**Kick-off: substation inspection robot**

Utilities want meters, joints and insulators in their outdoor substations checked every day without sending staff among live plant. We will build them a wheeled patrol robot that carries a zoom camera and a thermal imager on a head that can be aimed. Plan for 60 a year.

**Driving.** It follows a magnetic track and reads RFID tags in the road, at 1 m/s, for five hours on a 24 V battery. It must turn round on a path 1.2 m wide, climb and hold on 12 degree ramps with a sharp foot, and pass a hut door 650 mm wide and 1,200 mm high. Mass under 90 kg. It slows for obstacles that it senses, and touching one must cut the drive.

**Looking.** Lenses at least 0.8 m above the road with the head level. Any bearing, without unwinding; 25 degrees below level to 80 above. Allow 1 kg on the head for a later instrument. Rain must not blind it.

**Fixed neighbours.** The track gives about 0.5 mT, upright, 50 to 80 mm above the road. The charging dock stands on the robot's left, its face 270 ± 5 mm from the track's middle. Its three contacts lie over each other, 14 mm apart, the middle one 218 mm high. Each takes a 6 mm pin 18 mm deep, anywhere along 60 mm of road. The robot may stop 25 mm short or beyond. Charging is at 29 V, 15 A.

**Surroundings.** Sun, rain, dust, wind to 25 m/s; IP54. The camera unit and the stop button must each take a 250 N shove undamaged.

**Cost.** €16,000 a robot in parts and labour, and €40,000 for all tooling.

**Means.** We are a medium-sized vehicle and instrument builder with machining, sheet metal, welding, plastics and assembly shops. Regular suppliers cover castings, forgings, mouldings, extrusions, rubber, printing, gears, springs, surface treatment and circuit boards.

**Design reasoning**

**Turning in 1.2 m and staying upright on a ramp**

I size the drive at the limits, 90 kg on 12 degrees. With 250 mm wheels and two of them driven, each needs 90 × 9.81 × sin 12° × 0.125 / 2 = 11.5 N m, and about 1.1 more for rolling.

The path settles the steering. Car-type steering with a 0.41 m wheelbase and 35 degrees of lock turns at 0.59 m to the middle, so it sweeps over 1.6 m. Four driven wheels that skid round would fit, but at a friction of 0.7 each wheel needs about 13 N m just to turn, and there are four drives to buy. I take two driven front wheels and two castors. The robot then turns about the middle of its axle, and its farthest point, a castor, is 0.5 m away: a 1.0 m circle.

Nothing stands ahead of that axle to stop a forward tip, so the heavy things go behind it. The 12.5 kg battery stands in the tail over the castors, 314 mm behind the axle. My mass table then puts the centre of mass about 111 mm behind the axle and 344 mm up, which tips at atan(111/344), about 18 degrees. With the battery over the axle, the 111 drops by 12.5 × 314 / 75 = 52 mm and the robot tips at under 10 degrees, so that layout fails on the ramp.

Each drive is a 150 W, 3,000 rpm servo motor with a 16:1 gearhead and a 2:1 toothed belt: 0.48 N m × 32 × 0.92 = 14 N m, against 12.6 needed, at 1.2 m/s. The motors can't lie in line with the wheels. Each is 230 mm long with its shaft, and the chassis is 298 mm wide inside. So they lie across it behind the axle, one above and ahead of the other, 91 mm apart, and slide in slots to tension the belts. The spring brakes hold 0.4 × 32 = 12.8 N m a wheel. The castors lift only at about 15, so with the head level an emergency stop doesn't pitch the robot over.

The wheel shaft is 20 mm C45 in two 6204 bearings. A dished rim puts the tyre's middle only 30 mm outboard of the outer bearing. With three times the static 322 N at 90 kg, that is 29 N m, or 37 MPa at the bearing seat.

The chassis is mostly 3 and 4 mm steel, laser cut, bent and welded round a hat-section tub. It needs no tooling, and self-clinching nuts give threads in thin sheet.

**Track, obstacles and dock**

Seven magnetic sensors sit 65 mm above the road in an aluminium box under the nose, where steel would bend the field. The box's underside is 46 mm up and its front 216 mm ahead of the axle. A sharp 12 degree foot rises to 43 mm there, so on new tyres it clears by under 3 mm.

Ultrasonic sensors in the nose slow the robot to 0.2 m/s before an obstacle. The bumper then gives 20 mm on two sprung rods, and its switches drop the contactor that feeds the drives. The brakes slow 75 kg at 205 / 75 = 2.7 m/s², which takes 7 mm and leaves some 60 ms for switch and brakes to act. The rods run in level slots, so a blow at one end skews the bumper instead of jamming it.

Fixed charging contacts would stand 38 mm outside the tyres all day, in rain and exposed at door posts. An electric push rod of 200 N and 100 mm stroke slides the plug out of the left flank instead. Its face goes from 182 to 282 mm from the middle, past the farthest dock at 275. A rubber flap closes the opening behind it. The poles are level copper pins over each other, so an error along the road only shifts them in the dock's contacts.

**Aiming a sealed head**

The camera unit stands on a 60 × 3 steel tube welded to a ribbed bridge over the motors. The shell carries none of it. A 250 N shove 740 mm up gives 250 × 448 = 112 N m at the foot of the tube, or 15 MPa, and nominally under 20 MPa at the cable hole higher up.

A fork round the head would balance it, but would need the tilt drive and its seals up in one of its arms. I put both drives in one sealed case and carry the head above it on two arms from a through shaft. The price is torque: 6 kg at 145 mm and the spare 1 kg at 196 mm need at most 10.5 N m in still air, against a rated 12 and a peak of 20 for gusts. Each axis has a stepper, a 2.5:1 belt and a 50:1 worm. The worm's lead angle of 4.8 degrees holds the head without power or a brake if the friction stays over tan 4.8° × cos 20° = 0.08; to be tested with shaking. The pan axis mainly has to accelerate the unit and turn its seal, and I count on 6 N m there. It rides on two 6007 bearings. Their 22 mm spacing turns the shove into 250 × 80 / 22, about 910 N on the upper one, against a static rating of about 10 kN.

A slip ring in the hollow pan spindle gives endless turning. The head's two cables lie in a free loop, pass through the hollow tilt shaft and rise inside the right arm to a plug under the head, so the head comes off unopened.

The cameras look through one arched window, with a germanium disc for the thermal imager. A wiper sweeps it through 170 degrees. A bent sun hood stands off the housing on ribs.

**Making sixty a year for €16,000**

The tooling limit decides the skin. An injection tool for a shell over 700 mm long would take more than the whole allowance, and hand-laid glass fibre costs hours on every robot. Thermoformed ASA needs one simple tool a piece. It asks for 2.5 degrees of draft and generous radii, and for holes trimmed afterwards. The shell is 3.6 mm thick, and its 8 mm holes round M6 screws let it grow 1 mm either way in the sun. The small red and white collar parts are printed in resin.

The pan-tilt case would start as a 14 kg block if milled. Sand casting in A356 needs only a pattern and a core box, with 5 mm side walls and milling where bearings, gears and gaskets sit. The head's housing is a sawn aluminium profile with ribs and screw bosses drawn in, closed by two plates on foam gaskets; 16 m a year is enough. Worm sets, belts, castors, gearmotors, cameras, battery and computer are bought.

**Wiring, building and reaching things**

The 24 V, 60 Ah battery feeds separate fuses for drives and electronics. The stop button also cuts the pan, tilt, wiper and plug motors until the key resets it. Most of the electronics sits on a phenolic plate above the motors, behind a hatch with four screws.

The chassis is built first with axles, motors, castors and track sensor. Then come the charging unit, pedestal, equipment plate and bumper. The shell is lowered over the pedestal, and wheels, collar, battery, rear lid and hatch follow. The pan-tilt unit drops onto four studs, and the head goes on last. The battery lifts out under the rear lid.

**What the brief gets**

The model that follows lacks the changes asked for here, and all of them must be made before its release.

- Speed: met, 1.2 m/s.
- Five hours: not shown yet. The battery allows 24 × 60 / 5 = 288 W; the 12 V side can't exceed 120 W, level driving takes about 20 W at the wheels, and the 24 V branches up to 4 × 24 = 96 W. Whether the 52 W left cover losses, brakes, cold and ageing has to be worked out. To be tested.
- Turning: met, 1.0 m.
- Ramp: met by torque and brakes. Nose up, the driven wheels carry 0.54 of the weight, so they need a friction of 0.21 / 0.54 = 0.39; to be tested in the wet. The clearance of under 3 mm at a sharp foot shrinks as the tyres give, and is gone before their 4 mm tread is worn: missed there. The sensor box must sit higher or farther back, and that is to be tested too. With the worst head pose and payload I estimate tipping near 15 degrees, so it drives ramps with the head level.
- Door: met. 505 mm over the bumper, about 535 with the head turned aside and tilted up; 1,055 mm at the head's highest pose.
- Mass: my table gives 21 chassis + 14 drives + 13 battery + 7 electronics + 6 shell + 8 pan-tilt + 6 head = 75 kg. To be weighed.
- Obstacles: met only for what the bumper touches. One of 446 mm, little wider than the shell, would leave the tyres standing out about 25 mm beyond each of its ends. So it is 500 mm wide at its face, as much as over the tyres, on a 450 mm beam. Its rear edge reaches 253 mm from the middle and passes the nearest dock by 265 − 253 = 12 mm. It covers only 110 to 176 mm above the road. The sensor box and tyres below, the sloping front above, the sides, rear and head have no contact switch: missed there. Contact edges for all of them must cut the drive too, the tail's even while the robot backs off. How they pass the wheels, the charging plug and a ramp's foot has to be worked out. The bumper's travel covers a stop from 0.2 m/s on the level only, and only if switch, contactor and brakes act within the 60 ms; to be tested. Down a 12 degree ramp the brakes alone need 29 mm, and from full speed on the level about 270 mm. With ballast to 90 kg they slow it on the ramp by only 205 / 90 − 9.81 × sin 12° = 0.24 m/s². Even at a crawl it would gain 2.04 × 0.06 = 0.12 m/s in the 60 ms before they act, and then run 0.12² / (2 × 0.24) = 30 mm. So a safety laser scanner made for outdoor use must stop it short of contact, on the level from full speed and on ramps from a lower one to be worked out; its price is to be checked.
- Lenses: met, 911 mm.
- Aim: met, endless and -30 to +90 degrees. A rod aerial of 1,050 mm on the tail would stand in the picture toward the right rear, and the tilted hood's rear corner would pass it by only about 6 mm. So a short one ends at 490 mm. The hood never comes below 775 − 172 = 603 mm. With the head aimed 30 degrees down, the aerial's tip is still 38 degrees below the lens's axis, so only a picture 76 degrees high would show it. The short aerial's range is to be tested.
- Spare 1 kg: the tilt torque above carries it with 12 − 10.5 = 1.5 N m left. The head's contact edges and the instrument's bracket must stay within that, so they are to be weighed. The bracket screws into two M4 threads in the housing's lower left boss, 140 mm apart and open downward, so that no rain stands in them. It holds the instrument beside the hood, with its centre of mass no more than the 196 mm from the tilt axis.
- Rain on the window: wiper fitted, to be tested.
- Sun: not shown. At 40 degrees over its fitting temperature the shell outgrows the chassis by 302 × 0.000083 × 40 = 1.0 mm at its end screws, all their play. Wider holes, and the heat inside head and body, have to be worked out.
- Track and dock: met by position. The sensors' marked axis must be checked before boards are ordered. The steel floor 19 mm above them may bend the field, so that is to be tested.
- Tags: a reader hangs 62 mm above the road; whether it reads at 1 m/s under that floor is to be tested.
- Charging: met. The diode carries 30 A and the fuse 20, and the battery takes 29.2 V.
- Wind: met on the level, with about 75 N m on the side against 144 to tip, and about 55 from behind against 82. Nose down on a 12 degree ramp only 27 N m is left, so a gale from behind can tip it there: missed. Castors must be added ahead of the axle; if their wheels touch the road at least 251 − 111 = 140 mm ahead of it however they swivel, which the shove below needs, they give 736 × cos 12° × 0.14 = 101 N m more. How they cross a ramp's foot and spare the driven wheels' grip has to be worked out.
- IP54: head and pan-tilt unit are sealed. The body only sheds water, as its skirt has no seal, so its boards are varnished: missed there, as IP54 means dust and splashes from all sides. Every electrical part in the body must be IP54 by itself or stand in a sealed housing; how those housings shed their heat has to be worked out. To be tested.
- 250 N shove: the pedestal takes it, as three times 20 MPa for the hole's notch is far under the 235 of S235, but the robot starts to tip at about 195 N from the side, and with its brakes on at 736 × 111 / 740 = 110 N from behind, so it may fall before anything bends: missed. That is the price of a narrow robot with high lenses and no wheels ahead of its axle. The tipping line must move out to at least 250 × 740 / 736 = 251 mm from the centre of mass, and more for a shove on the head. The dock leaves the tyres' middles less than 265 − 31 = 234 mm at the side, while a shove at lens height needs 250 × 911 / 883 = 258 mm even at 90 kg. Low ballast within the 90 kg and lenses at the 0.8 m asked for bring that down to 250 × 800 / 883 = 227 mm, which leaves the tyres 7 mm at the dock. A bumper that covers them reaches 253 − 250 = 3 mm farther out at its rear edge and has only 4 mm left, and the tipping line still slants in to the tail castors. Narrower tyres and castors set wider have to be worked out too, and whether all this suffices is open. On the head itself, the shove would also put 250 × 136 = 34 N m on the tilt gear, over its drive's peak of 20: the strength of its teeth has to be worked out, then tested. Behind the stop button an aluminium channel sees 37 MPa, against about 160 at yield; the lid round it is to be tested.
- Cost and tooling: not costed. Formed skins, untooled sheet metal, sand castings and catalogue drives serve both, but parts, labour and tools must be priced before release.

design.py (build123d, millimetres) builds the pieces and their assembly, and ends with product, the parts list, where each made piece names the folder of its shop programs. Its other words: bodies: what moves as one, the first standing still; joins: how the copies of a body hold; joints: a tree, each at 0 in the pose drawn; stops: copies that meet at the end of a range; couples: gears, screws, belts and cables; followers: pushed along until they touch; rolls: how it runs on the floor; springs: their two ends; cables: drawn only; order: each copy with the way it comes from, and how far; show: about six seconds of the product at work; along: threaded on before the wire is fixed; limbs: a latch, tab or flap that bends as part of its piece; yearly: how many are made in a year; spec: the ratings, loads, sizes and flows of such a product; drives: what moves each axis; tools: tool points with their payload; tolerances: datums, sizes and fits that matter, by piece. Part 1 of 5:

FILE: design.py
"""Substation inspection robot: two driven wheels, two castors, a pan-tilt head with zoom and thermal camera.

The front is toward -Y, the robot's right toward -X, and the pan axis stands at X = Y = 0.
"""

import functools
import math

from build123d import *


SIDES = RIGHT, LEFT = -1, 1
PAN_ANGLE, TILT_ANGLE = -33, 17

WALL, DRAFT, PANEL_HOLE, PANEL_SEAL = 3.6, 2.5, 22.5, 1.35
SHELL_HOLE, SONAR_SEAT = 8, (27, 0.6)  # room for the shell to grow in the sun; flat seats on the curved knee
SKIRT_Z, DECK_Z, HALF = 148, 528, 209  # HALF: half the width at the skirt
NOSE_Y, KNEE_Z, LEAN, BACK_Y = -346, 228, 28.5, 142
KNEE_R, BROW_R, EDGE_R, BLEND_R, WAIST_R = 150, 75, 16, 3, 10
TAIL_Y, TAIL_Z, TAIL_FALL, TAIL_SKIRT = 368, 252, 15, (84, 172)
NOTCH_Y, NOTCH_Z = -288, 180  # room for the bumper
ARCH_R, ARCH_X, ARCH_OPEN_R = 137, 249, 129
COLLAR_A, COLLAR_B, COLLAR_Y, COLLAR_Z, COLLAR_LEAN = 88, 131, -22, 562, 8
HUMP_HALF, HUMP_Y, HUMP_Z, HUMP_DRAFT, HUMP_R = 151, 348, 366, 4, 14
HUMP_CUT_LEAN, HUMP_CUT_REACH = 30, 56  # its opening is cut leaning away from the back wall
LAMP_AT, LAMP_Z, LAMP_BOSS_R = (150, -154), 540, 31
ROAD_X, ROAD_Y, ROAD_Z, ROAD_R, ROAD_END_Y = -113, -197, 555, 35, -143  # the road camera's hood
GRILLE_Z, GRILLE_R, SLOT_W, SLOT_PITCH, SLOT_COUNT = 385, 61, 3.2, 7, 17
FRONT_EAR, BRIDGE_EARS, TAIL_EARS = (-262, 167), ((-101, 314), (101, 314)), ((219, 190), (343, 190))
GRILLE_SCREWS, FRAME_T, GRILLE_UNIT_HOLES = [Pos(s * 27, 81) for s in SIDES], 5, 81.5
HATCH_W, HATCH_V, HATCH_R, HATCH_T, SEAM = 352, (-33, 294), 22, 2.5, 1.2  # V runs up the slope from the knee
HATCH_SCREW_X, HATCH_SCREW_V, SONAR_X, SONAR_V, KNEE_TURN = 153, 260, 128, 238, 15
GRIP_V, GRIP_W, GRIP_H = 236, 104, 58
LEDGE_T, LEDGE_IN, LEDGE_OUT, LEDGE_DEPTH = 3, 11, 7, WALL + 0.2  # with a bond line of 0.2
LID_T, LID_Z, LID_TOP, LID_FALL, LID_RIDGE_Y = 3, 330, 492, 50, 202  # rear slope of the lid
LID_GAP, LID_SEAL, LOUVRE_Z, MAT_T = BLEND_R + 1, (8, 6), range(384, 441, 11), 4
HATCH_RAIL, HATCH_RAIL_T, TOP_RAIL, SIDE_RAIL = (15, 25), 2, (286, 281), (200, 163, 143)  # length, then where the web lies
BAND_T, BAND_GAP, BAND_Z, CAP_Z, CAP_T, CAP_SCREW_Y = 3, 0.6, (560, 569), 597, 3, (-126, 88)
COLLAR_HOLE, UPSTAND_D, UPSTAND_Z, COLLAR_SEAL_D, COLLAR_SEAL_T, CAP_SINK = 132, 138, 587, 146, 2, 6.5  # under the caps
GUTTER_Z, GUTTER_FALL, DRAIN_X, DRAIN_W = 566, 0.6, (-30, 0, 30), 6  # the band drains to the rear
RAIL, RAIL_T = (236, 60, 18), 2.5  # behind the stop button
RAIL_BOND = 1  # elastic MS polymer glue with spacer beads, so that hatch and lid can grow on their aluminium rails
BUMPER_Y, BUMPER_Z, BUMPER_W, BUMPER_H, BUMPER_D, BUMPER_T = -363, 143, 500, 66, 62, 3  # as wide as over the tyres
BUMPER_OVER = 0.1  # what its formed face may run over
# The sonars slow the robot to 0.2 m/s a metre before an obstacle. From there it stops in 19 mm, within the bumper's travel
GUIDE_X, BUMPER_SONAR_X, BUMPER_SWITCH_X, BUMPER_TRAVEL, BUMPER_SWITCH_L = 171, 64, 125, 20, 36
BEAM = 450, 40, 50
# A hit at one end skews the bumper by 3.4 degrees, so its rods run in level slots: a short land, and a wide fan behind it
GUIDE_BUSH_D, GUIDE_FLAT, GUIDE_SLOT_H, GUIDE_LAND_W, GUIDE_FAN_W, GUIDE_WASHER_T = 25, 11.5, 12.4, 13, 16.5, 1.2
WHIP_AT, MAST_AT, MAST_Z = (-236, -352), (-169, 245), (320, 490)  # the rod aerial ends below picture and hood

# Chassis
PLATE, BEND_R, THICK = 3, 3, 4
TUB_HALF, TUB_Y, FLOOR_Z, TUB_TOP, FLANGE_X = 152, (-280, 200), 84, 288, 184
BRIDGE_Y, BRIDGE_SCREW_X, BRIDGE_SCREW_Y = (-125, 125), 170, (-75, 60)
TRAY_Z, TRAY_Y, TRAY_HALF = 155, (78, 356), 188
LINER_R, LINER_W, LINER_T, LINER_TURN, LINER_TAIL = 143, 45, 1.5, 150, 15
POST_D, POST_WALL, POST_TOP, POST_FLANGE_D, POST_FLANGE_T, BASE_PCD = 60, 3, 606, 125, 10, 100
POST_SKIRT_Z = UPSTAND_Z - 4
BOX_HALF, BOX_Y, BOX_Z, BOX_T = 147, (-284.5, -198), 46, 1.5  # the track sensor's box
# The battery over the castors and the motors behind the axle keep the tail down when the robot brakes
BATTERY, BATTERY_Y, BATTERY_STRIP = (260, 168, 210), 246, (25, 160, 8)  # group 24 case
BATTERY_Z = TRAY_Z + THICK + BATTERY_STRIP[2]
STAY_T, STAY_PLAY, STAY_FLANGE, STAY_Z = 2, 1, 25, (270, 400)
STRAP_T, STRAP_W, STRAP_SCREW_Z, PAD_L, PAD_T, PAD_GAP = 2, 40, 392, 240, 5, 3.5
RIB_H = 28
DECK_PLATE_Z, DECK_PLATE_T, DECK_POSTS = 322, 8, (270, 200)

AXLE_Y, WHEEL_D, TYRE_W, TRACK = -68, 250, 62, 438
AXLE_Z = WHEEL_D / 2
RIM_SEAT_D, RIM_D, RIM_HALF, RIM_LIP, RIM_DISC, RIM_PCD, RING_PCD = 150, 162, 22, 4, (7, 13), 58, 140
HOUSING_HOLES, HOUSING_X, WHEEL_BEARING_X = (64, 44), (149, 160, 210), (152, 182)
PULLEY_X, MOTOR_X, MOTOR_POSTS, GEARHEAD_PCD = 106, 100, (30, 76), 52
MOTOR_RISE = {RIGHT: 120, LEFT: 168}  # from straight ahead; the motors are staggered behind the axle
HTD = dict(pitch=5, teeth=75, width=25, small=20, large=40, back=1.17, land=0.57, tooth=((0.7, 1.9), (1.6, 0)), hub=8, flange=1.5, screw=5, slot=(12, 2))
CASTOR_AT, CASTOR_D, CASTOR_TRAIL, CASTOR_HOLES = (135, 305), 125, 38, (60, 80)

# Charging unit, which reaches out of the left flank behind the wheel
PLUG_Y, PLUG_Z, PLUG_STROKE = 119, 218, 100
DOCK_BASE_Z, DOCK_POSTS = 179, (140, 56)
ROD_X, ROD_MOTOR_Z, CARRIER_X, CARRIER_W, CARRIER_H = (-185, 26), 37, (14, 160), 40, 24
GUIDE_MOUNT_X, GUIDE_MOUNT_W, DAMPER = (114, 158), 64, (15, 15)
NOSE_BLOCK, LUG_POCKET, POLE_PITCH, POLE_D, POLE_SEAT, POLE_REACH = (22, 64, 48), (10, 14, 42), 14, 6, 8, 18
POLE_COLLAR = 10, 2
FLAP, FLAP_T, FLAP_BOND, FLAP_HINGE, FLAP_PLATE_T = (82, 72), 1.5, 12, 10, 1.5

BASE_D, BASE_T, NECK_D = 140, 15, 54
CASE_HALF, CASE_WALL, CASE_Z, CASE_R, CASE_PAD_X, CAST_STOCK = 86, 5, 643, 65, 90, 2.5
TILT_Y, TILT_Z = 8, 775
SPLIT_Y, SPLIT_LEAN = -72, 17.5  # the cover's joint face, at the floor
COVER_FACETS = (-85, 648), (-85, 728), (-66, 795), (-19, 837)
PLUG_PAD, PLUG_PAD_H, PLUG_PAD_STOCK = (-13, 707), 2, 2  # the plugs seal on its milled face
COVER_SCREWS = (72, 22), (76, 168)  # across, and up the joint face
GASKET_T, GASKET_GAP, RING_T, SHIM_T = 1, 0.8, 1, 0.5
PAN_Z, PAN_BEARING_Z, HUB_Z, HUB_D, HUB_PCD = 714, (653, 675), (641, 647, 692), 72, 86
HUB_NECK_D, DOWEL, DOWEL_SLOT_L = 69, (4, 12), 5
DOWEL_POSITION, REGISTER_POSITION = 0.02, 0.03
TILT_WHEEL_X, TILT_BEARING_X = 60, 70
MODULE, WORM_D, WORM_TEETH, WORM_FACE, WORM_HUB = 1.5, 18, 50, 12, (42, 9)  # a matched catalogue set, packed with gear grease
BLOCK_HALF, BLOCK_EAR, BLOCK_SIDE, BLOCK_BASE, BLOCK_SCREWS = 34, 10, 15, 17.5, (38, 14)  # the screws stand beyond the ends of the worm's thread
BLOCK_PAD, BLOCK_SCREW_OFFSET, KEY_TURN = ((-24, 24), (-16, 8.5)), -3, -90  # the spindle's key points to the front
GT2 = dict(pitch=2, teeth=79, width=10, small=16, large=40, back=0.38, land=0.25, tooth=((0.25, 0.68), (0.6, 0)), hub=6, flange=1, screw=3, slot=(4.5, 0.5))
RACK_Y, RACK_T, FORK_Z, FINGER_Z = -55, 1.5, 745, 730
ARM_X, ARM_T, ARM_DROP, ARM_END_R, YOKE_W, YOKE_T, YOKE_SCREW_Y = 91, 14, 100, 27, 92, 10, 33

# Head
HEAD_HALF, HEAD_Z, HEAD_WALL, FACE_Y, FACE_T, HEAD_END_Y = 115, 855, 3, -133, 8, 138
HOOD_T, HOOD_EAVE, HOOD_PITCH, CROWN_R, FIN_H, FIN_PITCH, FIN_COUNT = 2.5, 984, 9, 600, 8, 7.5, 23
HOOD_FLASH = 0.7
HOOD_FRONT, HOOD_REAR = ((-135, 915), (-163, 968)), ((180, 910), (145, 968))
WINDOW_R, WINDOW_Z, WINDOW_T, WIPER_Z, WIPER_BOSS_R = 95, 872, 3, 877, 20
LENS_X, LENS_Z, HEAD_LAMP, MIC_AT = 47, 911, (86, 957), (55, 964)
CAMERA_POSTS, CAMERA_TRAY_Z, HOOD_SCREW_Y, FLOOR_SCREW_X, FLOOR_SCREW_Y = (124, 64), 878, (-88, 118), (33, 74), -72
CHIN, VENT, VENT_X, VENT_Y = (50, 4), (12, 3.2), 93, (-110, -99, -88)
FOAM_T, FOAM_GAP, FOAM_W, PORT_D, PILOT_D, PILOT_L, TIE_ROD_L = 3, 2, 5, 6, 8, 6, 276  # the head's seals and tie rods

# Standard sizes
LEAD_IN, WASHER_T, K6 = 0.5, 1.6, 0.01  # K6: what a ground bearing seat is over size
PITCH = {2: 0.4, 3: 0.5, 4: 0.7, 5: 0.8, 6: 1, 8: 1.25, 12: 1.75}
CLEAR = {2: 2.4, 3: 3.4, 4: 4.5, 5: 5.5, 6: 6.6, 8: 9}
CLINCH = {3: (4.2, 6.3, 1.5), 4: (5.4, 7.9, 2), 5: (6.4, 8.7, 2), 6: (8.7, 11, 4), 8: (10.5, 12.7, 5.5)}  # hole, body, height
CAP = {2: (3.8, 1.5), 3: (5.5, 2.5), 4: (7, 3), 5: (8.5, 4), 6: (10, 5), 8: (13, 6)}  # ISO 4762 head, key
BUTTON = {3: (5.7, 2), 4: (7.6, 2.5), 5: (9.5, 3), 6: (10.5, 4), 8: (14, 5)}  # ISO 7380 head, key
BORE_CLIP = {47: (49.5, 1.75, 1.85), 62: (65, 2, 2.15)}  # DIN 472 groove, ring, slot
SHAFT_CLIP = {12: (11.5, 1, 1.1), 20: (19, 1.2, 1.3), 25: (23.9, 1.2, 1.3)}  # DIN 471 groove, ring, slot

UP, DOWN = (0, 0, 1), (0, 0, -1)
STANDING, HANGING = (Align.CENTER, Align.CENTER, Align.MIN), (Align.CENTER, Align.CENTER, Align.MAX)
CUT = Mode.SUBTRACT


def sin(a):
    return math.sin(math.radians(a))


def cos(a):
    return math.cos(math.radians(a))


def tan(a):
    return math.tan(math.radians(a))


def spot(point, way=UP, x=None):
    """A place whose Z points the given way: a screw's head, or the mouth of a hole."""
    return Location(Plane(point, x_dir=x, z_dir=way))


def sunk(places, depth):
    return [p * Pos(0, 0, -depth) for p in places]


def behind(places, depth):
    """The same places on the far side of a wall, looking the other way."""
    return [p * Pos(0, 0, -depth) * Rot(180, 0, 0) for p in places]


def ring_of(count, d, z=0, start=45):
    return [Rot(0, 0, start + 360 * k / count) * Pos(d / 2, 0, z) for k in range(count)]


def corners_of(w, h, z=0):
    return [Pos(a * w / 2, b * h / 2, z) for a in SIDES for b in SIDES]


def on(frame, places):
    return [frame * p for p in places]


def meet(p, a, q, b):
    """Where two lines cross that pass through p and q at a and b degrees."""
    t = ((q[0] - p[0]) * sin(b) - (q[1] - p[1]) * cos(b)) / sin(b - a)
    return p[0] + t * cos(a), p[1] + t * sin(a)


def inset(sides, w):
    """Corners of a polygon whose sides (point, direction) run clockwise and are moved in by w."""
    sides = [((p[0] + w * sin(a), p[1] - w * cos(a)), a) for p, a in sides]
    return [meet(*a, *b) for a, b in zip(sides, sides[1:] + sides[:1])]


def sides_of(points):
    return [(p, math.degrees(math.atan2(q[1] - p[1], q[0] - p[0]))) for p, q in zip(points, points[1:])]


def outline(points, radii=()):
    """A polygon with a radius at each corner: one number for all, or a list with 0 for sharp ones."""
    radii = [radii] * len(points) if isinstance(radii, (int, float)) else radii
    clockwise = sum((q[0] - p[0]) * (q[1] + p[1]) for p, q in zip(points, [*points[1:], points[0]])) > 0
    with BuildSketch(mode=Mode.PRIVATE) as sketch:
        Polygon(*(points[::-1] if clockwise else points), align=None)
        for p, r in zip(points, radii):
            if r:
                fillet(sketch.vertices().sort_by_distance((*p, 0))[0], r)
    return sketch.sketch


def folded(path, t, radii=BEND_R):
    """Section of a bent sheet that lies on the left of the path; radii are inside."""
    sides = sides_of(path)
    radii = [radii] * (len(path) - 2) if isinstance(radii, (int, float)) else radii
    moved = [((p[0] - t * sin(a), p[1] + t * cos(a)), a) for p, a in sides]
    last = sides[-1][1]
    other = [moved[0][0], *(meet(*a, *b) for a, b in zip(moved, moved[1:])), (path[-1][0] - t * sin(last), path[-1][1] + t * cos(last))]
    left = [sin(b[1] - a[1]) > 0 for a, b in zip(sides, sides[1:])]
    near = [r + t * turn for r, turn in zip(radii, left)]
    far = [r + t * (not turn) for r, turn in zip(radii, left)]
    return outline([*path, *other[::-1]], [0, *near, 0, 0, *far[::-1], 0])


def along_x(sketch, x0, x1, mode=Mode.ADD):
    """Extrudes a sketch drawn in (Y, Z)."""
    extrude(Plane.YZ.offset(x0) * sketch, x1 - x0, dir=(1, 0, 0), mode=mode)


def along_y(sketch, y0, y1, mode=Mode.ADD):
    """Extrudes a sketch drawn in (X, Z)."""
    extrude(Plane.XZ.offset(-y0) * sketch, y1 - y0, dir=(0, 1, 0), mode=mode)


def along_z(sketch, z0, z1, mode=Mode.ADD, frame=Location()):
    """Extrudes a sketch drawn in (X, Y) of the frame."""
    extrude(frame * Pos(0, 0, z0) * sketch, z1 - z0, dir=Plane(frame).z_dir, mode=mode)


def disc(d, at=(0, 0)):
    with BuildSketch(mode=Mode.PRIVATE) as sketch, Locations(at):
        Circle(d / 2)
    return sketch.sketch


def rect(u, v, r=0):
    return outline([(u[0], v[0]), (u[1], v[0]), (u[1], v[1]), (u[0], v[1])], r)


def block(x, y, z, r=0, mode=Mode.ADD):
    along_z(rect(sorted(x), sorted(y), r), *sorted(z), mode)


def turned(*points, radii=(), mode=Mode.ADD):
    """Revolves an outline of (diameter, z) about Z."""
    revolve(Plane.XZ * outline([(d / 2, z) for d, z in points], radii), Axis.Z, mode=mode)


def round_bar(d, z0, z1, places=(Location(),), mode=Mode.ADD):
    with Locations(*[p * Pos(0, 0, min(z0, z1)) for p in places]):
        Cylinder(d / 2, abs(z1 - z0), align=STANDING, mode=mode)


def holes(places, d, depth, above=0):
    round_bar(d, -depth, above, places, CUT)


def tapped(places, m, depth):
    """Blind threads, drilled three pitches deeper."""
    holes(places, m, depth)
    holes(places, m - PITCH[m], depth + 3 * PITCH[m])


def countersunk(places, m, depth):
    """Holes for ISO 10642 screws."""
    holes(places, CLEAR[m], depth)
    with Locations(*places):
        Cone(m / 2, 1.12 * m, 0.62 * m, align=HANGING, mode=CUT)


def seats(places, d, depth):
    """Bores with a lead-in."""
    holes(places, d, depth)
    with Locations(*places):
        Cone(d / 2, d / 2 + LEAD_IN, LEAD_IN, align=HANGING, mode=CUT)


def dowel_holes(places):
    """Reamed into both pieces that meet at each place."""
    holes(places, DOWEL[0], DOWEL[1] / 2, DOWEL[1] / 2 + 1)


def keyseat(place, width, length, depth):
    """A round-ended seat along the place's X."""
    with BuildSketch(mode=Mode.PRIVATE) as seat:
        SlotOverall(length, width)
    along_z(seat.sketch, -depth, 1, CUT, place)


def belt_slot(place, d, belt, depth):
    """A motor slides in so far that its belt passes the pulley's flange, and out to tension it."""
    slack, tight = belt["slot"]
    keyseat(place * Pos((tight - slack) / 2, 0), d, d + slack + tight, depth)


def flank_x(z, w=0):
    return HALF - (z - SKIRT_Z) * tan(DRAFT) - w / cos(DRAFT)


def on_flank(side, y, z):
    return spot((side * flank_x(z), y, z), (side * cos(DRAFT), 0, sin(DRAFT)), (0, side, 0))


def on_collar(z, w=0):
    """The collar's half width and half length at a height, moved in by w."""
    grow = (COLLAR_Z - z) * tan(COLLAR_LEAN) - w / cos(COLLAR_LEAN)
    return COLLAR_A + grow, COLLAR_B + grow


def belt_span(belt):
    """Distance between the pulleys' axes."""
    r1, r2 = (belt[k] * belt["pitch"] / math.tau for k in ("small", "large"))
    free = belt["teeth"] * belt["pitch"] - math.pi * (r1 + r2)
    return (free + math.sqrt(free**2 - 8 * (r2 - r1) ** 2)) / 4


# Frames and hole patterns that several pieces share
SLOPE = spot((0, NOSE_Y, KNEE_Z), (0, -cos(LEAN), sin(LEAN)), (1, 0, 0))
KNEE = SLOPE * Pos(0, KNEE_R * tan((LEAN - DRAFT) / 2), -KNEE_R) * Rot(KNEE_TURN, 0, 0) * Pos(0, 0, KNEE_R)
HATCH_SCREWS = [p for s in SIDES for p in (SLOPE * Pos(s * HATCH_SCREW_X, HATCH_SCREW_V), KNEE * Pos(s * HATCH_SCREW_X, 0))]
HATCH_SONARS = [p for s in SIDES for p in (SLOPE * Pos(s * SONAR_X, SONAR_V), KNEE * Pos(s * SONAR_X, 0, -SONAR_SEAT[1]))]
SHELL_SCREWS = [on_flank(s, *p) for p in (FRONT_EAR, *BRIDGE_EARS, *TAIL_EARS) for s in SIDES]
GRILLES = [on_flank(s, 0, GRILLE_Z) for s in SIDES]
GRILLE_UNIT_SCREWS = corners_of(GRILLE_UNIT_HOLES, GRILLE_UNIT_HOLES)
FRAME_SCREWS = [p for grille in GRILLES for p in on(grille, GRILLE_SCREWS)]
ROAD_CAMERA = spot((ROAD_X, ROAD_Y, ROAD_Z), (0, -cos(DRAFT), sin(DRAFT)), (1, 0, 0))
BEACON = Pos(*LAMP_AT, LAMP_Z)
MAST_WAY, MAST_HOLE = Pos(*MAST_AT, TAIL_Z + (TAIL_Y - MAST_AT[1]) * tan(TAIL_FALL)), 27
CAP_SCREWS = [Pos(0, y, COLLAR_Z) for y in CAP_SCREW_Y]
CAP_SEATS = [Pos(0, y, CAP_Z - CAP_SINK) for y in CAP_SCREW_Y]
TONGUE_SCREW = spot((0, COLLAR_Y - on_collar(549)[1], 549), (0, -cos(COLLAR_LEAN), sin(COLLAR_LEAN)))
LID_SCREWS = [spot((s * (HUMP_HALF - (z - SKIRT_Z) * tan(DRAFT)), y, z), (s * cos(DRAFT), 0, sin(DRAFT))) for s in SIDES for y, z in ((205, 342), (280, 344))]
LID_WAY_X, LID_WAY_Z, LID_WAY_D = 70, 440, 50  # under the lid the leads pass the back wall, above the battery
LID_WAYS = [spot((s * LID_WAY_X, BACK_Y + (DECK_Z - LID_WAY_Z) * tan(DRAFT), LID_WAY_Z), (0, cos(DRAFT), sin(DRAFT)), (1, 0, 0)) for s in SIDES]
HUMP_CUT = Pos(0, BATTERY_Y, HUMP_Z) * Rot(-HUMP_CUT_LEAN, 0, 0)
LOUVRE_MATS = [spot((s * (HUMP_HALF + 0.9 - (LOUVRE_Z[0] - SKIRT_Z) * tan(DRAFT) - MAT_T / 2), 0, LOUVRE_Z[0]), (cos(DRAFT), 0, s * sin(DRAFT)), (0, 1, 0)) for s in SIDES]
HATCH_RAILS = on(SLOPE * Pos(0, 0, -HATCH_T - RAIL_BOND), [Pos(0, TOP_RAIL[1]), *[Pos(s * SIDE_RAIL[1], SIDE_RAIL[2]) * Rot(0, 0, -90 * s) for s in SIDES]])
LID = spot((0, BACK_Y + (DECK_Z - LID_Z) * tan(DRAFT) + LID_GAP, LID_Z + 2), (0, -sin(DRAFT), cos(DRAFT)), (1, 0, 0))
LID_SLOPE = spot((0, LID_RIDGE_Y, LID_TOP), (0, cos(LID_FALL), sin(LID_FALL)), (1, 0, 0))
STOP_BUTTON, KEY_SWITCH = LID_SLOPE * Pos(0, 62), LID_SLOPE * Pos(70, 62)
BUTTON_RAIL = STOP_BUTTON * Pos(0, 0, -LID_T - RAIL_BOND)
BUMPER_SCREWS = [spot((s * GUIDE_X, BUMPER_Y, BUMPER_Z), (0, -1, 0)) for s in SIDES]
BUMPER_SONARS = [spot((s * BUMPER_SONAR_X, BUMPER_Y, BUMPER_Z), (0, -1, 0)) for s in SIDES]
WHIP = spot((*WHIP_AT, BUMPER_Z + BUMPER_H / 2 + (WHIP_AT[1] - BUMPER_Y) * tan(DRAFT)), (0, -sin(DRAFT), cos(DRAFT)), (0, cos(DRAFT), sin(DRAFT)))
AXLES = [spot((0, AXLE_Y, AXLE_Z), (s, 0, 0), (0, -1, 0)) for s in SIDES]  # Z counts outward from the middle
DRIVES = [spot((0, AXLE_Y, AXLE_Z), (s, 0, 0), (0, -cos(MOTOR_RISE[s]), sin(MOTOR_RISE[s]))) for s in SIDES]
MOTORS = [drive * Pos(belt_span(HTD), 0) for drive in DRIVES]
HOUSING_SCREWS = [p for axle in AXLES for p in on(axle, corners_of(*HOUSING_HOLES, HOUSING_X[1]))]
TENSION_SCREWS = [p for motor in MOTORS for p in on(motor, corners_of(*MOTOR_POSTS, TUB_HALF))]
POST_CABLE_WAY = spot((0, -POST_D / 2, 372), (0, -1, 0))
BRIDGE_SCREWS = [Pos(s * BRIDGE_SCREW_X, y, TUB_TOP + THICK) for s in SIDES for y in BRIDGE_SCREW_Y]
BATTERY_AT, BATTERY_SOCKET, STAY_X = Pos(0, BATTERY_Y, BATTERY_Z), Pos(-LID_WAY_X, -58, BATTERY[2]), BATTERY[0] / 2 + STAY_PLAY
STRAP_SCREWS = [spot((s * (STAY_X + STAY_T), BATTERY_Y, STRAP_SCREW_Z), (s, 0, 0)) for s in SIDES]
FRONT = spot((0, TUB_Y[0] - PLATE, 0), (0, -1, 0), (1, 0, 0))  # the front plate's face, in (X, Z)
GUIDES = [FRONT * Pos(s * GUIDE_X, BUMPER_Z) for s in SIDES]
BUMPER_SWITCHES = [FRONT * Pos(s * BUMPER_SWITCH_X, BUMPER_Z) for s in SIDES]
CABLE_WAYS, CABLE_WAY_D = [Pos(60, -232, FLOOR_Z + PLATE), Pos(30, -166, FLOOR_Z + PLATE), FRONT * Pos(0, 122)], 14
BOX_FRONT_SCREWS = [FRONT * Pos(s * 125, 99, BOX_T) for s in SIDES]
BOX_REAR_SCREWS = [spot((s * 110, BOX_Y[1] + 13, FLOOR_Z - BOX_T), DOWN) for s in SIDES]
# The track board stands upright on the box's rear wall: its sensors feel the field in its plane, and the track's field is upright
TRACK_POST, TRACK_BOARD_SIZE = 10, (260, 30)
TRACK_BOARD = spot((0, BOX_Y[1] - BOX_T - TRACK_POST, (BOX_Z + FLOOR_Z) / 2), (0, -1, 0), (1, 0, 0))
TRACK_SOCKET, TRACK_COUNT, TRACK_PITCH = (42, 8), 7, 36
TRACK_HOLES = [Pos(x, s * 10) for x in (-125, 20, 125) for s in SIDES]
TRACK_WALL_SCREWS = behind(on(TRACK_BOARD, TRACK_HOLES), TRACK_POST + BOX_T)
CASTORS = [Pos(s * CASTOR_AT[0], CASTOR_AT[1], TRAY_Z) * Rot(0, 0, -90) for s in SIDES]
CASTOR_SCREWS = [p for castor in CASTORS for p in behind(on(castor, corners_of(*CASTOR_HOLES)), PLATE)]
DECK_SCREWS = corners_of(*DECK_POSTS, DECK_PLATE_Z + DECK_PLATE_T)
CONTROL_BOARD, CONTROL_BOARD_SIZE = Pos(92, 22, DECK_PLATE_Z + DECK_PLATE_T + 8), (100, 130)
CONTROL_HOLES = corners_of(90, 120)
FRONT_ROW = ["receiver", "right driver", "left driver", "right bumper", "left bumper", "track", "tag reader", *[f"sonar {k}" for k in range(6)], "contactor"]
REAR_ROW = ["fan", "push rod", "home switch", "dock switches"]
CONTROL_SOCKETS = {
    **{name: (5.7 * k - 37, -50) for k, name in enumerate(FRONT_ROW)}, **{name: (6 * k + 10, 54) for k, name in enumerate(REAR_ROW)},
    "key switch": (-33, 54), "stop": (-4, 54), "converter": (-42, -34), "computer": (-42, -18), "pedestal": (-42, -2), "beacon": (42, -30),
}

# Boxed units with a lug at each end: length, width, height and their places
DECK_TOP, LUG_T = DECK_PLATE_Z + DECK_PLATE_T, 2
UNITS = {
    "Computer": ((200, 130, 56), [Pos(0, -140, DECK_TOP)]),
    "Ground bar": ((44, 20, 20), [Pos(125, -60, DECK_TOP) * Rot(0, 0, 180)]),
    "Charge diode": ((50, 22, 18), [Pos(60, -220, DECK_TOP)]),
    "Converter": ((80, 44, 28), [Pos(-140, -170, DECK_TOP) * Rot(0, 0, 90)]),
    "Contactor": ((44, 44, 55), [Pos(140, -145, DECK_TOP) * Rot(0, 0, 90)]),
    "Main fuse": ((36, 24, 30), [Pos(132, -208, DECK_TOP)]),
    "Video server": ((72, 66, 28), [Pos(-88, -20, DECK_TOP)]),
    "Wireless bridge": ((72, 76, 28), [Pos(-88, 68, DECK_TOP)]),
    "Remote receiver": ((50, 20, 18), [Pos(-60, -220, DECK_TOP)]),
    "Amplifier": ((44, 24, 18), [Pos(-150, -52, DECK_TOP) * Rot(0, 0, -90)]),
    "Wheel driver": ((76, 70, 30), [spot((s * 58, TUB_Y[0], 150), (0, 1, 0), (1, 0, 0)) for s in SIDES]),
    "Tag reader": ((100, 90, 22), [spot((0, -110, FLOOR_Z), DOWN, (1, 0, 0))]),
}


def unit_screws(*names):
    return [place * Pos(s * (UNITS[name][0][0] / 2 + 6), 0, LUG_T) for name in names for place in UNITS[name][1] for s in SIDES]


DECK_UNITS = list(UNITS)[:10]
DOCK_TOP = DOCK_BASE_Z + THICK
DOCK_SCREWS = on(Pos(0, PLUG_Y), corners_of(*DOCK_POSTS, DOCK_TOP))
ROD_FOOT_SCREWS = [Pos(ROD_X[0] + 20, PLUG_Y + s * 24, DOCK_TOP + PLATE) for s in SIDES]
ROD_SCREWS = [spot((ROD_X[0] - PLATE, PLUG_Y, PLUG_Z + z), (-1, 0, 0)) for z in (-8, 26)]
GUIDE_TOP = PLUG_Z + CARRIER_H / 2 + 0.3
DAMPERS = [Pos(sum(GUIDE_MOUNT_X) / 2, PLUG_Y + s * 26, DOCK_TOP) for s in SIDES]
NOSE_FACE = spot((CARRIER_X[1] + NOSE_BLOCK[0], PLUG_Y, PLUG_Z), (1, 0, 0), (0, 1, 0))
FLAP_ROOT = on_flank(LEFT, PLUG_Y, PLUG_Z + NOSE_BLOCK[2] / 2 + 9)
POLES, POLE_BACK = [NOSE_FACE * Pos(0, k * POLE_PITCH) for k in (-1, 0, 1)], NOSE_BLOCK[0] - LUG_POCKET[0] + 0.3
NOSE_SCREWS = [NOSE_FACE * Pos(s * 13, -6, -5) for s in SIDES]
BUTTON_END, BUTTON_TRAVEL, BUTTON_OFFSET = 7.7, 0.7, 2.5  # from a switch's screws to its pressed button
SWITCH_T, SWITCH_HOLES = 6.4, [Pos(s * 4.75, 0, 6.4) for s in SIDES]
# The dock's flat face, between two of its jaws, presses both buttons flush with the plug block and the poles' collars
DOCK_SWITCHES = [spot((CARRIER_X[1] + NOSE_BLOCK[0] - BUTTON_END, PLUG_Y + s * (NOSE_BLOCK[1] / 2 - SWITCH_T), PLUG_Z - POLE_PITCH / 2 + s * BUTTON_OFFSET), (0, s, 0), (0, 0, s)) for s in SIDES]
HOME_SWITCH = Pos(CARRIER_X[1] - BUTTON_END, PLUG_Y + 21, GUIDE_TOP + THICK) * Rot(0, 0, -90)

PAN = Rot(0, 0, PAN_ANGLE)
TILT = PAN * Pos(0, TILT_Y, TILT_Z) * Rot(-TILT_ANGLE, 0, 0) * Pos(0, -TILT_Y, -TILT_Z)
WORM_LEAD_ANGLE = math.degrees(math.asin(MODULE / WORM_D))
WORM_LEAD = math.pi * MODULE / cos(WORM_LEAD_ANGLE)
WORM_WHEEL_D = WORM_TEETH * WORM_LEAD / math.pi
WORM_CENTRES = (WORM_WHEEL_D + WORM_D) / 2
BLOCKS = [Pos(0, WORM_CENTRES, PAN_Z), spot((TILT_WHEEL_X, TILT_Y, TILT_Z - WORM_CENTRES), DOWN, (0, 1, 0))]  # X along the worm, Y to its base
BLOCK_HOLES = on(Pos(0, BLOCK_SCREW_OFFSET), corners_of(*BLOCK_SCREWS))
BLOCK_FEET = on(spot((0, BLOCK_BASE, 0), (0, 1, 0), (1, 0, 0)), BLOCK_HOLES)
BLOCK_GRIPS = 8, 8.5  # from each block to the outside of the case
PADS = [place * spot((0, BLOCK_BASE + SHIM_T, 0), (0, 1, 0), (1, 0, 0)) for place in BLOCKS]
BLOCK_END = spot((-BLOCK_HALF, 0, 0), (-1, 0, 0), (0, 0, 1))  # the motor plate lies here; X points to the motor
PLATE_SCREWS = corners_of(22, 21, PLATE)
STEPPER_TURN = -3.5
STEPPER = Rot(0, 0, STEPPER_TURN) * Pos(belt_span(GT2), 0) * Rot(0, 0, -STEPPER_TURN)
STEPPER_SCREWS = on(STEPPER, corners_of(31, 31, PLATE))
JOINT = spot((0, SPLIT_Y, CASE_Z), (0, -cos(SPLIT_LEAN), sin(SPLIT_LEAN)), (1, 0, 0))
JOINT_H = (TILT_Z + CASE_R - CASE_Z) / cos(SPLIT_LEAN)
COVER = JOINT * Pos(0, 0, GASKET_GAP)
COVER_HOLES = [Pos(s * x, v) for x, v in COVER_SCREWS for s in SIDES]
COVER_PLUGS = [spot((x, COVER_FACETS[0][0] - PLUG_PAD_H, PLUG_PAD[1]), (0, -1, 0)) for x in (PLUG_PAD[0] - 23, PLUG_PAD[0] + 23)]
HUB_SCREWS = [p * Rot(180, 0, 0) for p in ring_of(4, HUB_PCD, HUB_Z[0])]
SPINDLE_Z = POST_TOP + BASE_T - 3
SPINDLE_SCREWS = [p * Rot(180, 0, 0) for p in ring_of(4, 35, SPINDLE_Z)]
SPINDLE, SPINDLE_DOWEL, BASE_DOWEL = Rot(0, 0, KEY_TURN), Pos(17.5, 0, SPINDLE_Z), Pos(0, BASE_PCD / 2, POST_TOP)
RACK_SCREWS = [spot((s * 53, RACK_Y + 14, CASE_Z), DOWN) for s in SIDES]
DRIVE_BOARD, DRIVE_BOARD_SIZE = spot((0, RACK_Y + RACK_T - 8, 692), (0, -1, 0), (1, 0, 0)), (110, 60)
DRIVE_HOLES = corners_of(101, 51)
DRIVE_ROW = {"pan index": -42, "head supply": -29, "head video": -13, "slip ring": 10, "pan motor": 35}
DRIVE_SOCKETS = {**{name: (x, 24) for name, x in DRIVE_ROW.items()}, "tilt index": (47, 15), "tilt motor": (20, -24)}
TILT_AXIS = spot((0, TILT_Y, TILT_Z), (1, 0, 0), (0, -1, 0))  # Z is the robot's X
ARM_SCREWS = on(TILT_AXIS, ring_of(4, 20, ARM_X + ARM_T))
ARM_DOWELS = ring_of(2, 20, ARM_X + 3, 0)
ARM_DOWEL_HOLE, ARM_DOWEL_SLOT = behind(on(TILT_AXIS, ARM_DOWELS), 0)  # the slot is radial: it takes torque, but doesn't fix the dowels' distance
YOKE_SCREWS = [spot((s * (ARM_X + ARM_T), TILT_Y + a * YOKE_SCREW_Y, HEAD_Z - YOKE_T / 2), (s, 0, 0)) for s in SIDES for a in SIDES]
DUCT_T, DUCT_SCREW = 8, spot((-ARM_X - ARM_T, TILT_Y + 20, TILT_Z + 28), (-1, 0, 0))
YOKE_POSTS = on(Pos(0, TILT_Y), corners_of(*CAMERA_POSTS, HEAD_Z + HEAD_WALL))
FLOOR_POSTS = [Pos(s * x, FLOOR_SCREW_Y, HEAD_Z + HEAD_WALL) for s in SIDES for x in FLOOR_SCREW_X]
TRAY_POSTS = YOKE_POSTS + FLOOR_POSTS
VENTS = [spot((s * VENT_X, y, HEAD_Z), DOWN, (1, 0, 0)) for s in SIDES for y in VENT_Y]
# The head's leads end in an M12 socket (IEC 61076-2-101) behind the right arm; its X points to the front
HEAD_SOCKET, PLUG_OUTLET = spot((-ARM_X - 4.5, TILT_Y + 92, HEAD_Z), DOWN, (0, -1, 0)), (26, 0, 26)
DUCT_Z = HEAD_Z - PLUG_OUTLET[2]
TRAY_TOP = CAMERA_TRAY_Z + THICK
CAMERAS = [Pos(s * LENS_X, -45, TRAY_TOP) for s in SIDES]
CAMERA_FEET = [Pos(0, s * 24) for s in SIDES]
HEAD_UNITS = {"Head terminals": Pos(-45, 78, TRAY_TOP), "Head heater": Pos(45, 78, TRAY_TOP)}
UNITS |= {name: ((50, 24, 18), [place]) for name, place in HEAD_UNITS.items()}
FACE = spot((0, FACE_Y, 0), (0, -1, 0), (1, 0, 0))  # the head's face, in (X, Z)
FACE_LUG = 14
HEAD_START_Y = FACE_Y + FACE_T + FOAM_GAP
CROWN_Z = HOOD_EAVE + HEAD_HALF * tan(HOOD_PITCH) - CROWN_R / cos(HOOD_PITCH)  # centre of the roof's arc
HEAD_CORNERS = [(s * (HEAD_HALF - 6.5), z) for s in SIDES for z in (873, 967)]
REAR_PORTS = [spot((x, HEAD_END_Y, z), (0, 1, 0)) for x, z in HEAD_CORNERS]
FRONT_PORTS = behind(REAR_PORTS, HEAD_END_Y - HEAD_START_Y)
HOOD_SCREWS = [spot((s * HEAD_HALF, y, HEAD_Z + 8), (s, 0, 0)) for s in SIDES for y in HOOD_SCREW_Y]
MOUNT_THREADS = [spot((HEAD_HALF - 7, TILT_Y + s * 70, HEAD_Z), DOWN) for s in SIDES]  # for the bracket of a later instrument
HEAD_LAMPS = [FACE * Pos(s * HEAD_LAMP[0], HEAD_LAMP[1]) for s in SIDES]
WIPER = FACE * Pos(0, WIPER_Z)
WIPER_PLATE = WIPER * Pos(0, 0, -FACE_T - FACE_LUG)
# The wiper's reference: a Hall switch sees a magnet in the spindle's flange at park, and a pin meets the plate just past each end of the sweep
WIPER_SWEEP, WIPER_OVERRUN, WIPER_FLANGE_D, WIPER_FLANGE_Z, WIPER_PIN, WIPER_PIN_R = 170, 1.5, 24, (-21, -15), (3, 8), 8.5
PARK_MAGNET, PARK_POCKET = spot((0, WIPER_FLANGE_D / 2, sum(WIPER_FLANGE_Z) / 2), (0, 1, 0)), (4.1, 2.2)
PARK_SENSOR = spot((0, WIPER_FLANGE_D / 2 + 1.5, 5 - FACE_T - FACE_LUG), (0, 1, 0), UP)
WIPER_MOTOR_HOLES, WIPER_PLATE_SCREWS = [Pos(s * 9, 25) for s in SIDES], behind([Pos(s * 22, -8) for s in SIDES], PLATE)


# Skin


def flanks(half, w):
    return outline(inset([((-half, SKIRT_Z), 90 - DRAFT), ((0, 700), 0), ((half, SKIRT_Z), DRAFT - 90), ((0, 0), 180)], w))


def tapered(side, half, w, radii, edge_r):
    """A side outline between two drafted flanks, moved in by w, with its edges rounded; a hollow corner's radius is negative."""
    foot = SKIRT_Z - 20 - w
    corners = inset([*side, ((0, foot - w), 180)], w)
    sharp = [Vector(c) for k, c in enumerate(corners[:-2]) if not radii.get(k)]
    with BuildPart() as body:
        along_x(outline(corners, [abs(radii[k] - w) if k in radii else 0 for k in range(len(corners))]), -half - 20, half + 20)
        along_y(flanks(half, w), -500, 500, Mode.INTERSECT)
        across = lambda p: any((Vector(p.Y, p.Z) - c).length < 0.01 for c in sharp)
        fillet([e for e in body.edges() if e.center().Z > foot + 1 and (abs(e.center().X) > 1 or across(e.center()))], edge_r - w)
    return body.part


@functools.cache
def main_body(w):
    side = [((NOSE_Y, KNEE_Z), 90 - DRAFT), ((NOSE_Y, KNEE_Z), 90 - LEAN), ((0, DECK_Z), 0), ((BACK_Y, DECK_Z), DRAFT - 90)]
    tail = [((TAIL_Y, TAIL_Z), -TAIL_FALL), ((TAIL_Y, TAIL_Z), DRAFT - 90)]
    return tapered(side + tail, HALF, w, {0: KNEE_R, 1: BROW_R, 3: -WAIST_R}, EDGE_R)


def collar_body(w, z0, z1):
    with BuildPart() as collar:
        for z in (z0, z1):
            with BuildSketch(Plane.XY.offset(z)), Locations((0, COLLAR_Y)):
                Ellipse(*on_collar(z, w)[::-1], rotation=90)
        loft(ruled=True)
    return collar.part


def lip_radius(w):
    return 3 if w else 6


def road_hood(w):
    """The road camera's hood: an arch with a domed rear end."""
    r = ROAD_R - w
    foot = r / cos(DRAFT) + 80 * tan(DRAFT)
    with BuildSketch() as half:
        with BuildLine():
            shoulder = r * cos(DRAFT), ROAD_Z + r * sin(DRAFT)
            Polyline((0, ROAD_Z + r), (0, ROAD_Z - 80), (foot, ROAD_Z - 80), shoulder)
            RadiusArc(shoulder, (0, ROAD_Z + r), -r)
        make_face()
    with BuildPart() as hood:
        revolve(Plane.XZ * half.sketch, Axis.Z, 180)
        along_y(half.sketch + half.sketch.mirror(Plane.YZ), -80, 0)
        front = Plane(Pos(-ROAD_X, -ROAD_END_Y) * ROAD_CAMERA).offset(-w)
        split(bisect_by=front, keep=Keep.BOTTOM)
        fillet([e for e in hood.faces().filter_by(GeomType.PLANE).sort_by(Axis.Y)[0].edges() if e.center().Z > ROAD_Z - 79], lip_radius(w))
    return Pos(ROAD_X, ROAD_END_Y) * hood.part


@functools.cache
def shell_body(w):
    """The shell as one solid: its outside for w = 0, its inside and the forming tool for w = WALL."""
    foot = SKIRT_Z - 20 - w
    hump = tapered([((60, SKIRT_Z), 90), ((0, HUMP_Z), 0), ((HUMP_Y, TAIL_Z), HUMP_DRAFT - 90)], HUMP_HALF, w, {1: HUMP_R + 2}, HUMP_R)
    with BuildPart() as collar:
        add(collar_body(w, 470, COLLAR_Z - w))
        fillet(collar.edges().sort_by(Axis.Z)[-1], lip_radius(w))
    with BuildPart() as arches:
        with BuildSketch(Plane.YZ), Locations((AXLE_Y, AXLE_Z)):
            Circle(ARCH_R - w)
        extrude(amount=ARCH_X + 10, both=True)
        along_y(flanks(ARCH_X, w), -500, 500, Mode.INTERSECT)
        fillet(arches.edges().filter_by(GeomType.ELLIPSE), lip_radius(w))
        split(bisect_by=Plane.XY.offset(foot))
    with BuildPart() as boss:
        with Locations((*LAMP_AT, LAMP_Z - w)):
            Cone(LAMP_BOSS_R - w + 60 * tan(DRAFT), LAMP_BOSS_R - w, 60, align=HANGING)
        fillet(boss.edges().sort_by(Axis.Z)[-1], 6 - w)
    with BuildPart() as whole:
        add(main_body(w))
        for bulge, blend in ((collar.part, 7), (boss.part, BLEND_R), (road_hood(w), BLEND_R), (hump, BLEND_R)):
            add(bulge)
            fillet([e for e in whole.edges(Select.NEW) if e.center().Z > foot + 1], blend + (w or 1))
        add(arches.part)
        fillet([e for e in whole.edges(Select.NEW) if e.center().Z > foot + 1], 14 + w)
    return whole.part


def hatch_outline(grow):
    return rect((-HATCH_W / 2 - grow, HATCH_W / 2 + grow), (HATCH_V[0] - grow, HATCH_V[1] + grow), HATCH_R + grow)


def grille_slots():
    """Height and length of each slot in the round grille."""
    rises = [(k - (SLOT_COUNT - 1) / 2) * SLOT_PITCH for k in range(SLOT_COUNT)]
    return [(GRILLE_Z + rise, round(2 * math.sqrt(GRILLE_R**2 - rise**2))) for rise in rises]


def plug_opening():
    y, z = NOSE_BLOCK[1] / 2 + 4, NOSE_BLOCK[2] / 2 + 3
    return rect((PLUG_Y - y, PLUG_Y + y), (PLUG_Z - z, PLUG_Z + z), 4)


def battery_opening():
    """The battery lifts out through the hump, whose rim stands up inside the lid and keeps rain out"""
    x, y = BATTERY[0] / 2 + 6, (BATTERY[1] / 2 + 7) * cos(HUMP_CUT_LEAN)
    return rect((-x, x), (-y, y), 6)


def make_shell():
    with BuildSketch() as slots:
        for z, length in grille_slots():
            with Locations((0, z)):
                SlotOverall(length, SLOT_W)
    with BuildPart() as shell:
        add(shell_body(0))
        add(shell_body(WALL), mode=CUT)
        skirt = [(-400, 0), (-400, NOTCH_Z), (NOTCH_Y, NOTCH_Z), (NOTCH_Y, SKIRT_Z), (TAIL_SKIRT[0], SKIRT_Z), TAIL_SKIRT, (400, TAIL_SKIRT[1]), (400, 0)]
        along_x(outline(skirt) + disc(2 * ARCH_OPEN_R, (AXLE_Y, AXLE_Z)) + slots.sketch, -300, 300, CUT)
        along_x(plug_opening(), 180, 300, CUT)
        along_z(hatch_outline(0), -45, 5, CUT, SLOPE)
        holes([Pos(0, 0, COLLAR_Z)], COLLAR_HOLE, 10, 1)
        along_z(battery_opening(), -HUMP_CUT_REACH, HUMP_CUT_REACH, CUT, HUMP_CUT)
        holes([MAST_WAY], MAST_HOLE, 20, 20)
        for places, d in ((SHELL_SCREWS, SHELL_HOLE), (FRAME_SCREWS, CLEAR[4]), (CAP_SCREWS + LID_SCREWS, 6), ([BEACON], PANEL_HOLE), ([ROAD_CAMERA], 44), (LID_WAYS, LID_WAY_D), ([TONGUE_SCREW], 2.3)):
            holes(places, d, 6, 1)
    return shell.part


@functools.cache
def front_slab(w):
    """The shell's sloping front, moved in by w, as a block: the forming tool of the hatch."""
    corners = inset([((NOSE_Y, KNEE_Z), 90 - DRAFT), ((NOSE_Y, KNEE_Z), 90 - LEAN), ((0, DECK_Z), 0), ((0, 0), -90), ((0, 100), 180)], w)
    with BuildPart() as slab:
        along_x(outline(corners, [KNEE_R - w]), -HALF, HALF)
    return slab.part


def skin_ring(body, outer, inner, sketch):
    """A layer of the shell's front between two depths, trimmed square to the slope."""
    along_z(sketch, -45, 5, frame=SLOPE)
    add(body(outer), mode=Mode.INTERSECT)
    add(body(inner), mode=CUT)


def in_frame(frame, part):
    """The part, rebuilt in the coordinates of the frame that places it."""
    with BuildPart() as local:
        add(frame.inverse() * part)
    return local.part


def grip_opening(grow=0):
    return rect((-GRIP_W / 2 + 3 - grow, GRIP_W / 2 - 3 + grow), (GRIP_V - GRIP_H / 2 + 3 - grow, GRIP_V + GRIP_H / 2 - 3 + grow), 4 + grow)


def make_hatch():
    with BuildPart() as hatch:
        skin_ring(front_slab, 0, HATCH_T, hatch_outline(-SEAM) - grip_opening())
        holes(HATCH_SCREWS, CLEAR[4], 6, 1)
        holes(HATCH_SONARS, PANEL_HOLE, 6, 1)
        holes(HATCH_SONARS[1::2], SONAR_SEAT[0], 0, 2)
    return in_frame(SLOPE, hatch.part)


def ledge_window():
    """The opening behind the hatch, with a lug at each screw."""
    x, (v0, v1) = HATCH_W / 2 - LEDGE_IN, (HATCH_V[0] + LEDGE_IN, HATCH_V[1] - LEDGE_IN)
    lug, low, high = HATCH_SCREW_X - 8, 8, HATCH_SCREW_V - 12
    half = [(lug, v0), (lug, low), (x, low), (x, high), (lug, high), (lug, v1)]
    return outline(half + [(-u, v) for u, v in half[::-1]], 4)


def make_hatch_ledge():
    """Bonded inside the shell's opening"""
    with BuildPart() as ledge:
        skin_ring(main_body, LEDGE_DEPTH, LEDGE_DEPTH + LEDGE_T, hatch_outline(LEDGE_OUT) - ledge_window())
        holes(HATCH_SCREWS, 6, 9)
    return in_frame(SLOPE, ledge.part)

def make_hatch_seal():
    """Foam tape on the ledge, which the hatch squeezes by a third"""
    with BuildPart() as seal:
        skin_ring(front_slab, HATCH_T - 0.7, LEDGE_DEPTH, hatch_outline(-2.5) - hatch_outline(-8.5))
    return in_frame(SLOPE, seal.part)


def make_hatch_rail(length):
    """An angle bonded inside the hatch's edge, which presses the seal between the screws"""
    with BuildPart() as rail:
        along_x(folded([(0, -HATCH_RAIL[1]), (0, 0), (-HATCH_RAIL[0], 0)], HATCH_RAIL_T, HATCH_RAIL_T), -length / 2, length / 2)
    return rail.part


@functools.cache
def lid_body(w):
    """The rear lid, which slips over the shell's hump with room for the ends of its nuts."""
    side = [((60, SKIRT_Z), 90), ((0, LID_TOP), 0), ((LID_RIDGE_Y, LID_TOP), LID_FALL - 90), ((HUMP_Y + 1 + LID_T, TAIL_Z), HUMP_DRAFT - 90)]
    return tapered(side, HUMP_HALF + (1 + LID_T) / cos(DRAFT), w, {1: 40, 2: HUMP_R + 3 + LID_T}, HUMP_R + 1 + LID_T)


def louvres():
    """Height and both ends of each slot in the lid's sides."""
    return [(z, 182, 270 - 10 * k) for k, z in enumerate(LOUVRE_Z)]


def make_rear_lid():
    with BuildPart() as lid:
        along_z(rect((-200, 200), (0, 300)), 0, 200, frame=LID)
        add(lid_body(0), mode=Mode.INTERSECT)
        add(lid_body(LID_T), mode=CUT)
        with BuildSketch(Plane.YZ):
            for z, y0, y1 in louvres():
                with Locations(((y0 + y1) / 2, z)):
                    SlotOverall(y1 - y0, 5)
        extrude(amount=200, both=True, mode=CUT)
        holes(LID_SCREWS, CLEAR[4], 0, 6)
        holes([STOP_BUTTON, KEY_SWITCH], PANEL_HOLE, 6, 1)
    return in_frame(LID, lid.part)


def make_lid_seal():
    """Foam tape on the shell's back wall, which the lid's edge squeezes by a third"""
    width, thickness = LID_SEAL
    with BuildPart() as seal:
        along_z(rect((-200, 200), (-LID_GAP, thickness - LID_GAP)), HUMP_Z - LID_Z - 4, 200, frame=LID)
        add(lid_body(LID_T + 1 - width), mode=Mode.INTERSECT)
        add(lid_body(LID_T + 1), mode=CUT)
    return in_frame(LID, seal.part)


def make_louvre_mat():
    """Bonded behind the louvres, it stops driven rain and lets it drip outside the hump's rim"""
    (z0, y0, y1), *_, (z1, _, y2) = louvres()
    with BuildPart() as mat:
        along_z(outline([(y0 - 8, -10), (y1 + 20, -10), (y2 + 2, z1 - z0 + 10), (y0 - 8, z1 - z0 + 10)], 3), -MAT_T / 2, MAT_T / 2)
    return mat.part


def make_plug_flap():
    """Bonded along its top edge, it hangs over the plug's opening until the plug lifts it"""
    with BuildPart() as flap:
        along_z(rect((-FLAP[0] / 2, FLAP[0] / 2), (-FLAP[1], FLAP_BOND), 6), 0, FLAP_T, frame=FLAP_ROOT)
    return flap.part


def make_flap_plate():
    """Bonded on the flap, which then bends only at its hinge strip and still lies on the plug block at full stroke"""
    with BuildPart() as plate:
        along_z(rect((-FLAP[0] / 2, FLAP[0] / 2), (-FLAP[1], -FLAP_HINGE), 6), 0, FLAP_PLATE_T)
    return plate.part


def make_button_rail():
    """Bonded inside the lid, it takes a blow on the stop button to the lid's sides"""
    length, half, depth = RAIL[0], RAIL[1] / 2, RAIL[2]
    with BuildPart() as rail:
        along_x(folded([(half, -depth), (half, 0), (-half, 0), (-half, -depth)], RAIL_T, RAIL_T), -length / 2, length / 2)
        holes(on(STOP_BUTTON.inverse(), [STOP_BUTTON, KEY_SWITCH]), PANEL_HOLE, RAIL_T)
    return rail.part


def make_collar_seal():
    """One closed ring, bonded on the band's upstand: it grips the pedestal's flange and sheds rain outward into the gutter"""
    with BuildPart() as seal:
        along_z(disc(COLLAR_SEAL_D) - disc(POST_FLANGE_D - 1.6), 0, COLLAR_SEAL_T)
    return seal.part


def collar_oval(z, w):
    with BuildSketch(mode=Mode.PRIVATE) as oval, Locations((0, COLLAR_Y)):
        Ellipse(*on_collar(z, w)[::-1], rotation=90)
    return oval.sketch


def make_collar_band():
    z0, z1 = BAND_Z
    tongue = [(-100, z1), (-100, z0), (-26, z0), (0, 526), (26, z0), (100, z0), (100, z1)]
    with BuildSketch() as gutter:  # between the rim and the screw bosses, with its drains through the rim
        add(collar_oval(z1, 4))
        with Locations(*[(x, COLLAR_B) for x in DRAIN_X]):
            Rectangle(DRAIN_W, 100)
        with Locations(*[(0, y) for y in CAP_SCREW_Y]):
            Circle(9, mode=CUT)
    with BuildPart() as band:
        add(collar_body(-BAND_T - BAND_GAP, 530, z1))
        add(collar_body(-BAND_GAP, 520, COLLAR_Z), mode=CUT)
        along_y(outline(tongue, [0, 0, 22, 14, 22]), -200, 200, Mode.INTERSECT)
        block((-50, 50), (0, 200), (500, z0), mode=CUT)
        along_z(gutter.sketch, 0, 10, CUT, Pos(0, 0, GUTTER_Z) * Rot(-GUTTER_FALL, 0, 0))
        round_bar(UPSTAND_D, COLLAR_Z + 1, UPSTAND_Z)
        round_bar(COLLAR_HOLE, COLLAR_Z, UPSTAND_Z, mode=CUT)
        holes(sunk(CAP_SCREWS, -10), CLEAR[4], 12)
        holes(CAP_SCREWS, 9.6, 0, 1.2)
        round_bar(7, 0.1, BAND_GAP + 1, [TONGUE_SCREW])
        holes([TONGUE_SCREW], 3.2, 0, 6)
    return band.part


@functools.cache
def cap_body(w):
    with BuildPart() as cap:
        along_z(collar_oval(BAND_Z[1], w - BAND_T + 0.5), BAND_Z[1] - bool(w), CAP_Z - w)
        fillet(cap.faces().sort_by(Axis.Z)[-1].edges(), 22 - w)
    return cap.part


def make_collar_cap(way):
    """The front (-1) or rear (1) half, split across the pedestal."""
    screw = Pos(0, CAP_SCREW_Y[way > 0], CAP_Z)
    with BuildPart() as cap:
        add(cap_body(0))
        add(cap_body(CAP_T), mode=CUT)
        round_bar(13, BAND_Z[1] - CAP_Z, -CAP_T + 1, [screw])
        holes([Pos(0, 0, CAP_Z)], POST_FLANGE_D + 1, 30, 1)
        block((-120, 120), (way * 0.3, -way * 200), (550, 610), mode=CUT)
        holes([screw], CLEAR[4], 30, 1)
        holes([screw], 9, CAP_SINK, 1)
    return cap.part


@functools.cache
def bumper_body(w):
    grow = (BUMPER_D + 15 - w) * tan(DRAFT)
    with BuildPart() as body:
        for y, more in ((BUMPER_Y + w, w * tan(DRAFT) - w), (BUMPER_Y + BUMPER_D + 15 + w, grow + 2 * w * tan(DRAFT) - w)):
            with BuildSketch(Plane.XZ.offset(-y)), Locations((0, BUMPER_Z)):
                Rectangle(BUMPER_W + 2 * more, BUMPER_H + 2 * more)
        loft(ruled=True)
        fillet([e for e in body.edges() if e.center().Y < BUMPER_Y + BUMPER_D], 6.5 - w)
    return body.part


def bumper_relief():
    """The cover's top and bottom stop short of the shell and the chassis by the travel of a skewed end"""
    return rect((-HALF - 4, HALF + 4), (NOTCH_Y - BUMPER_TRAVEL - 5, NOTCH_Y), 4)
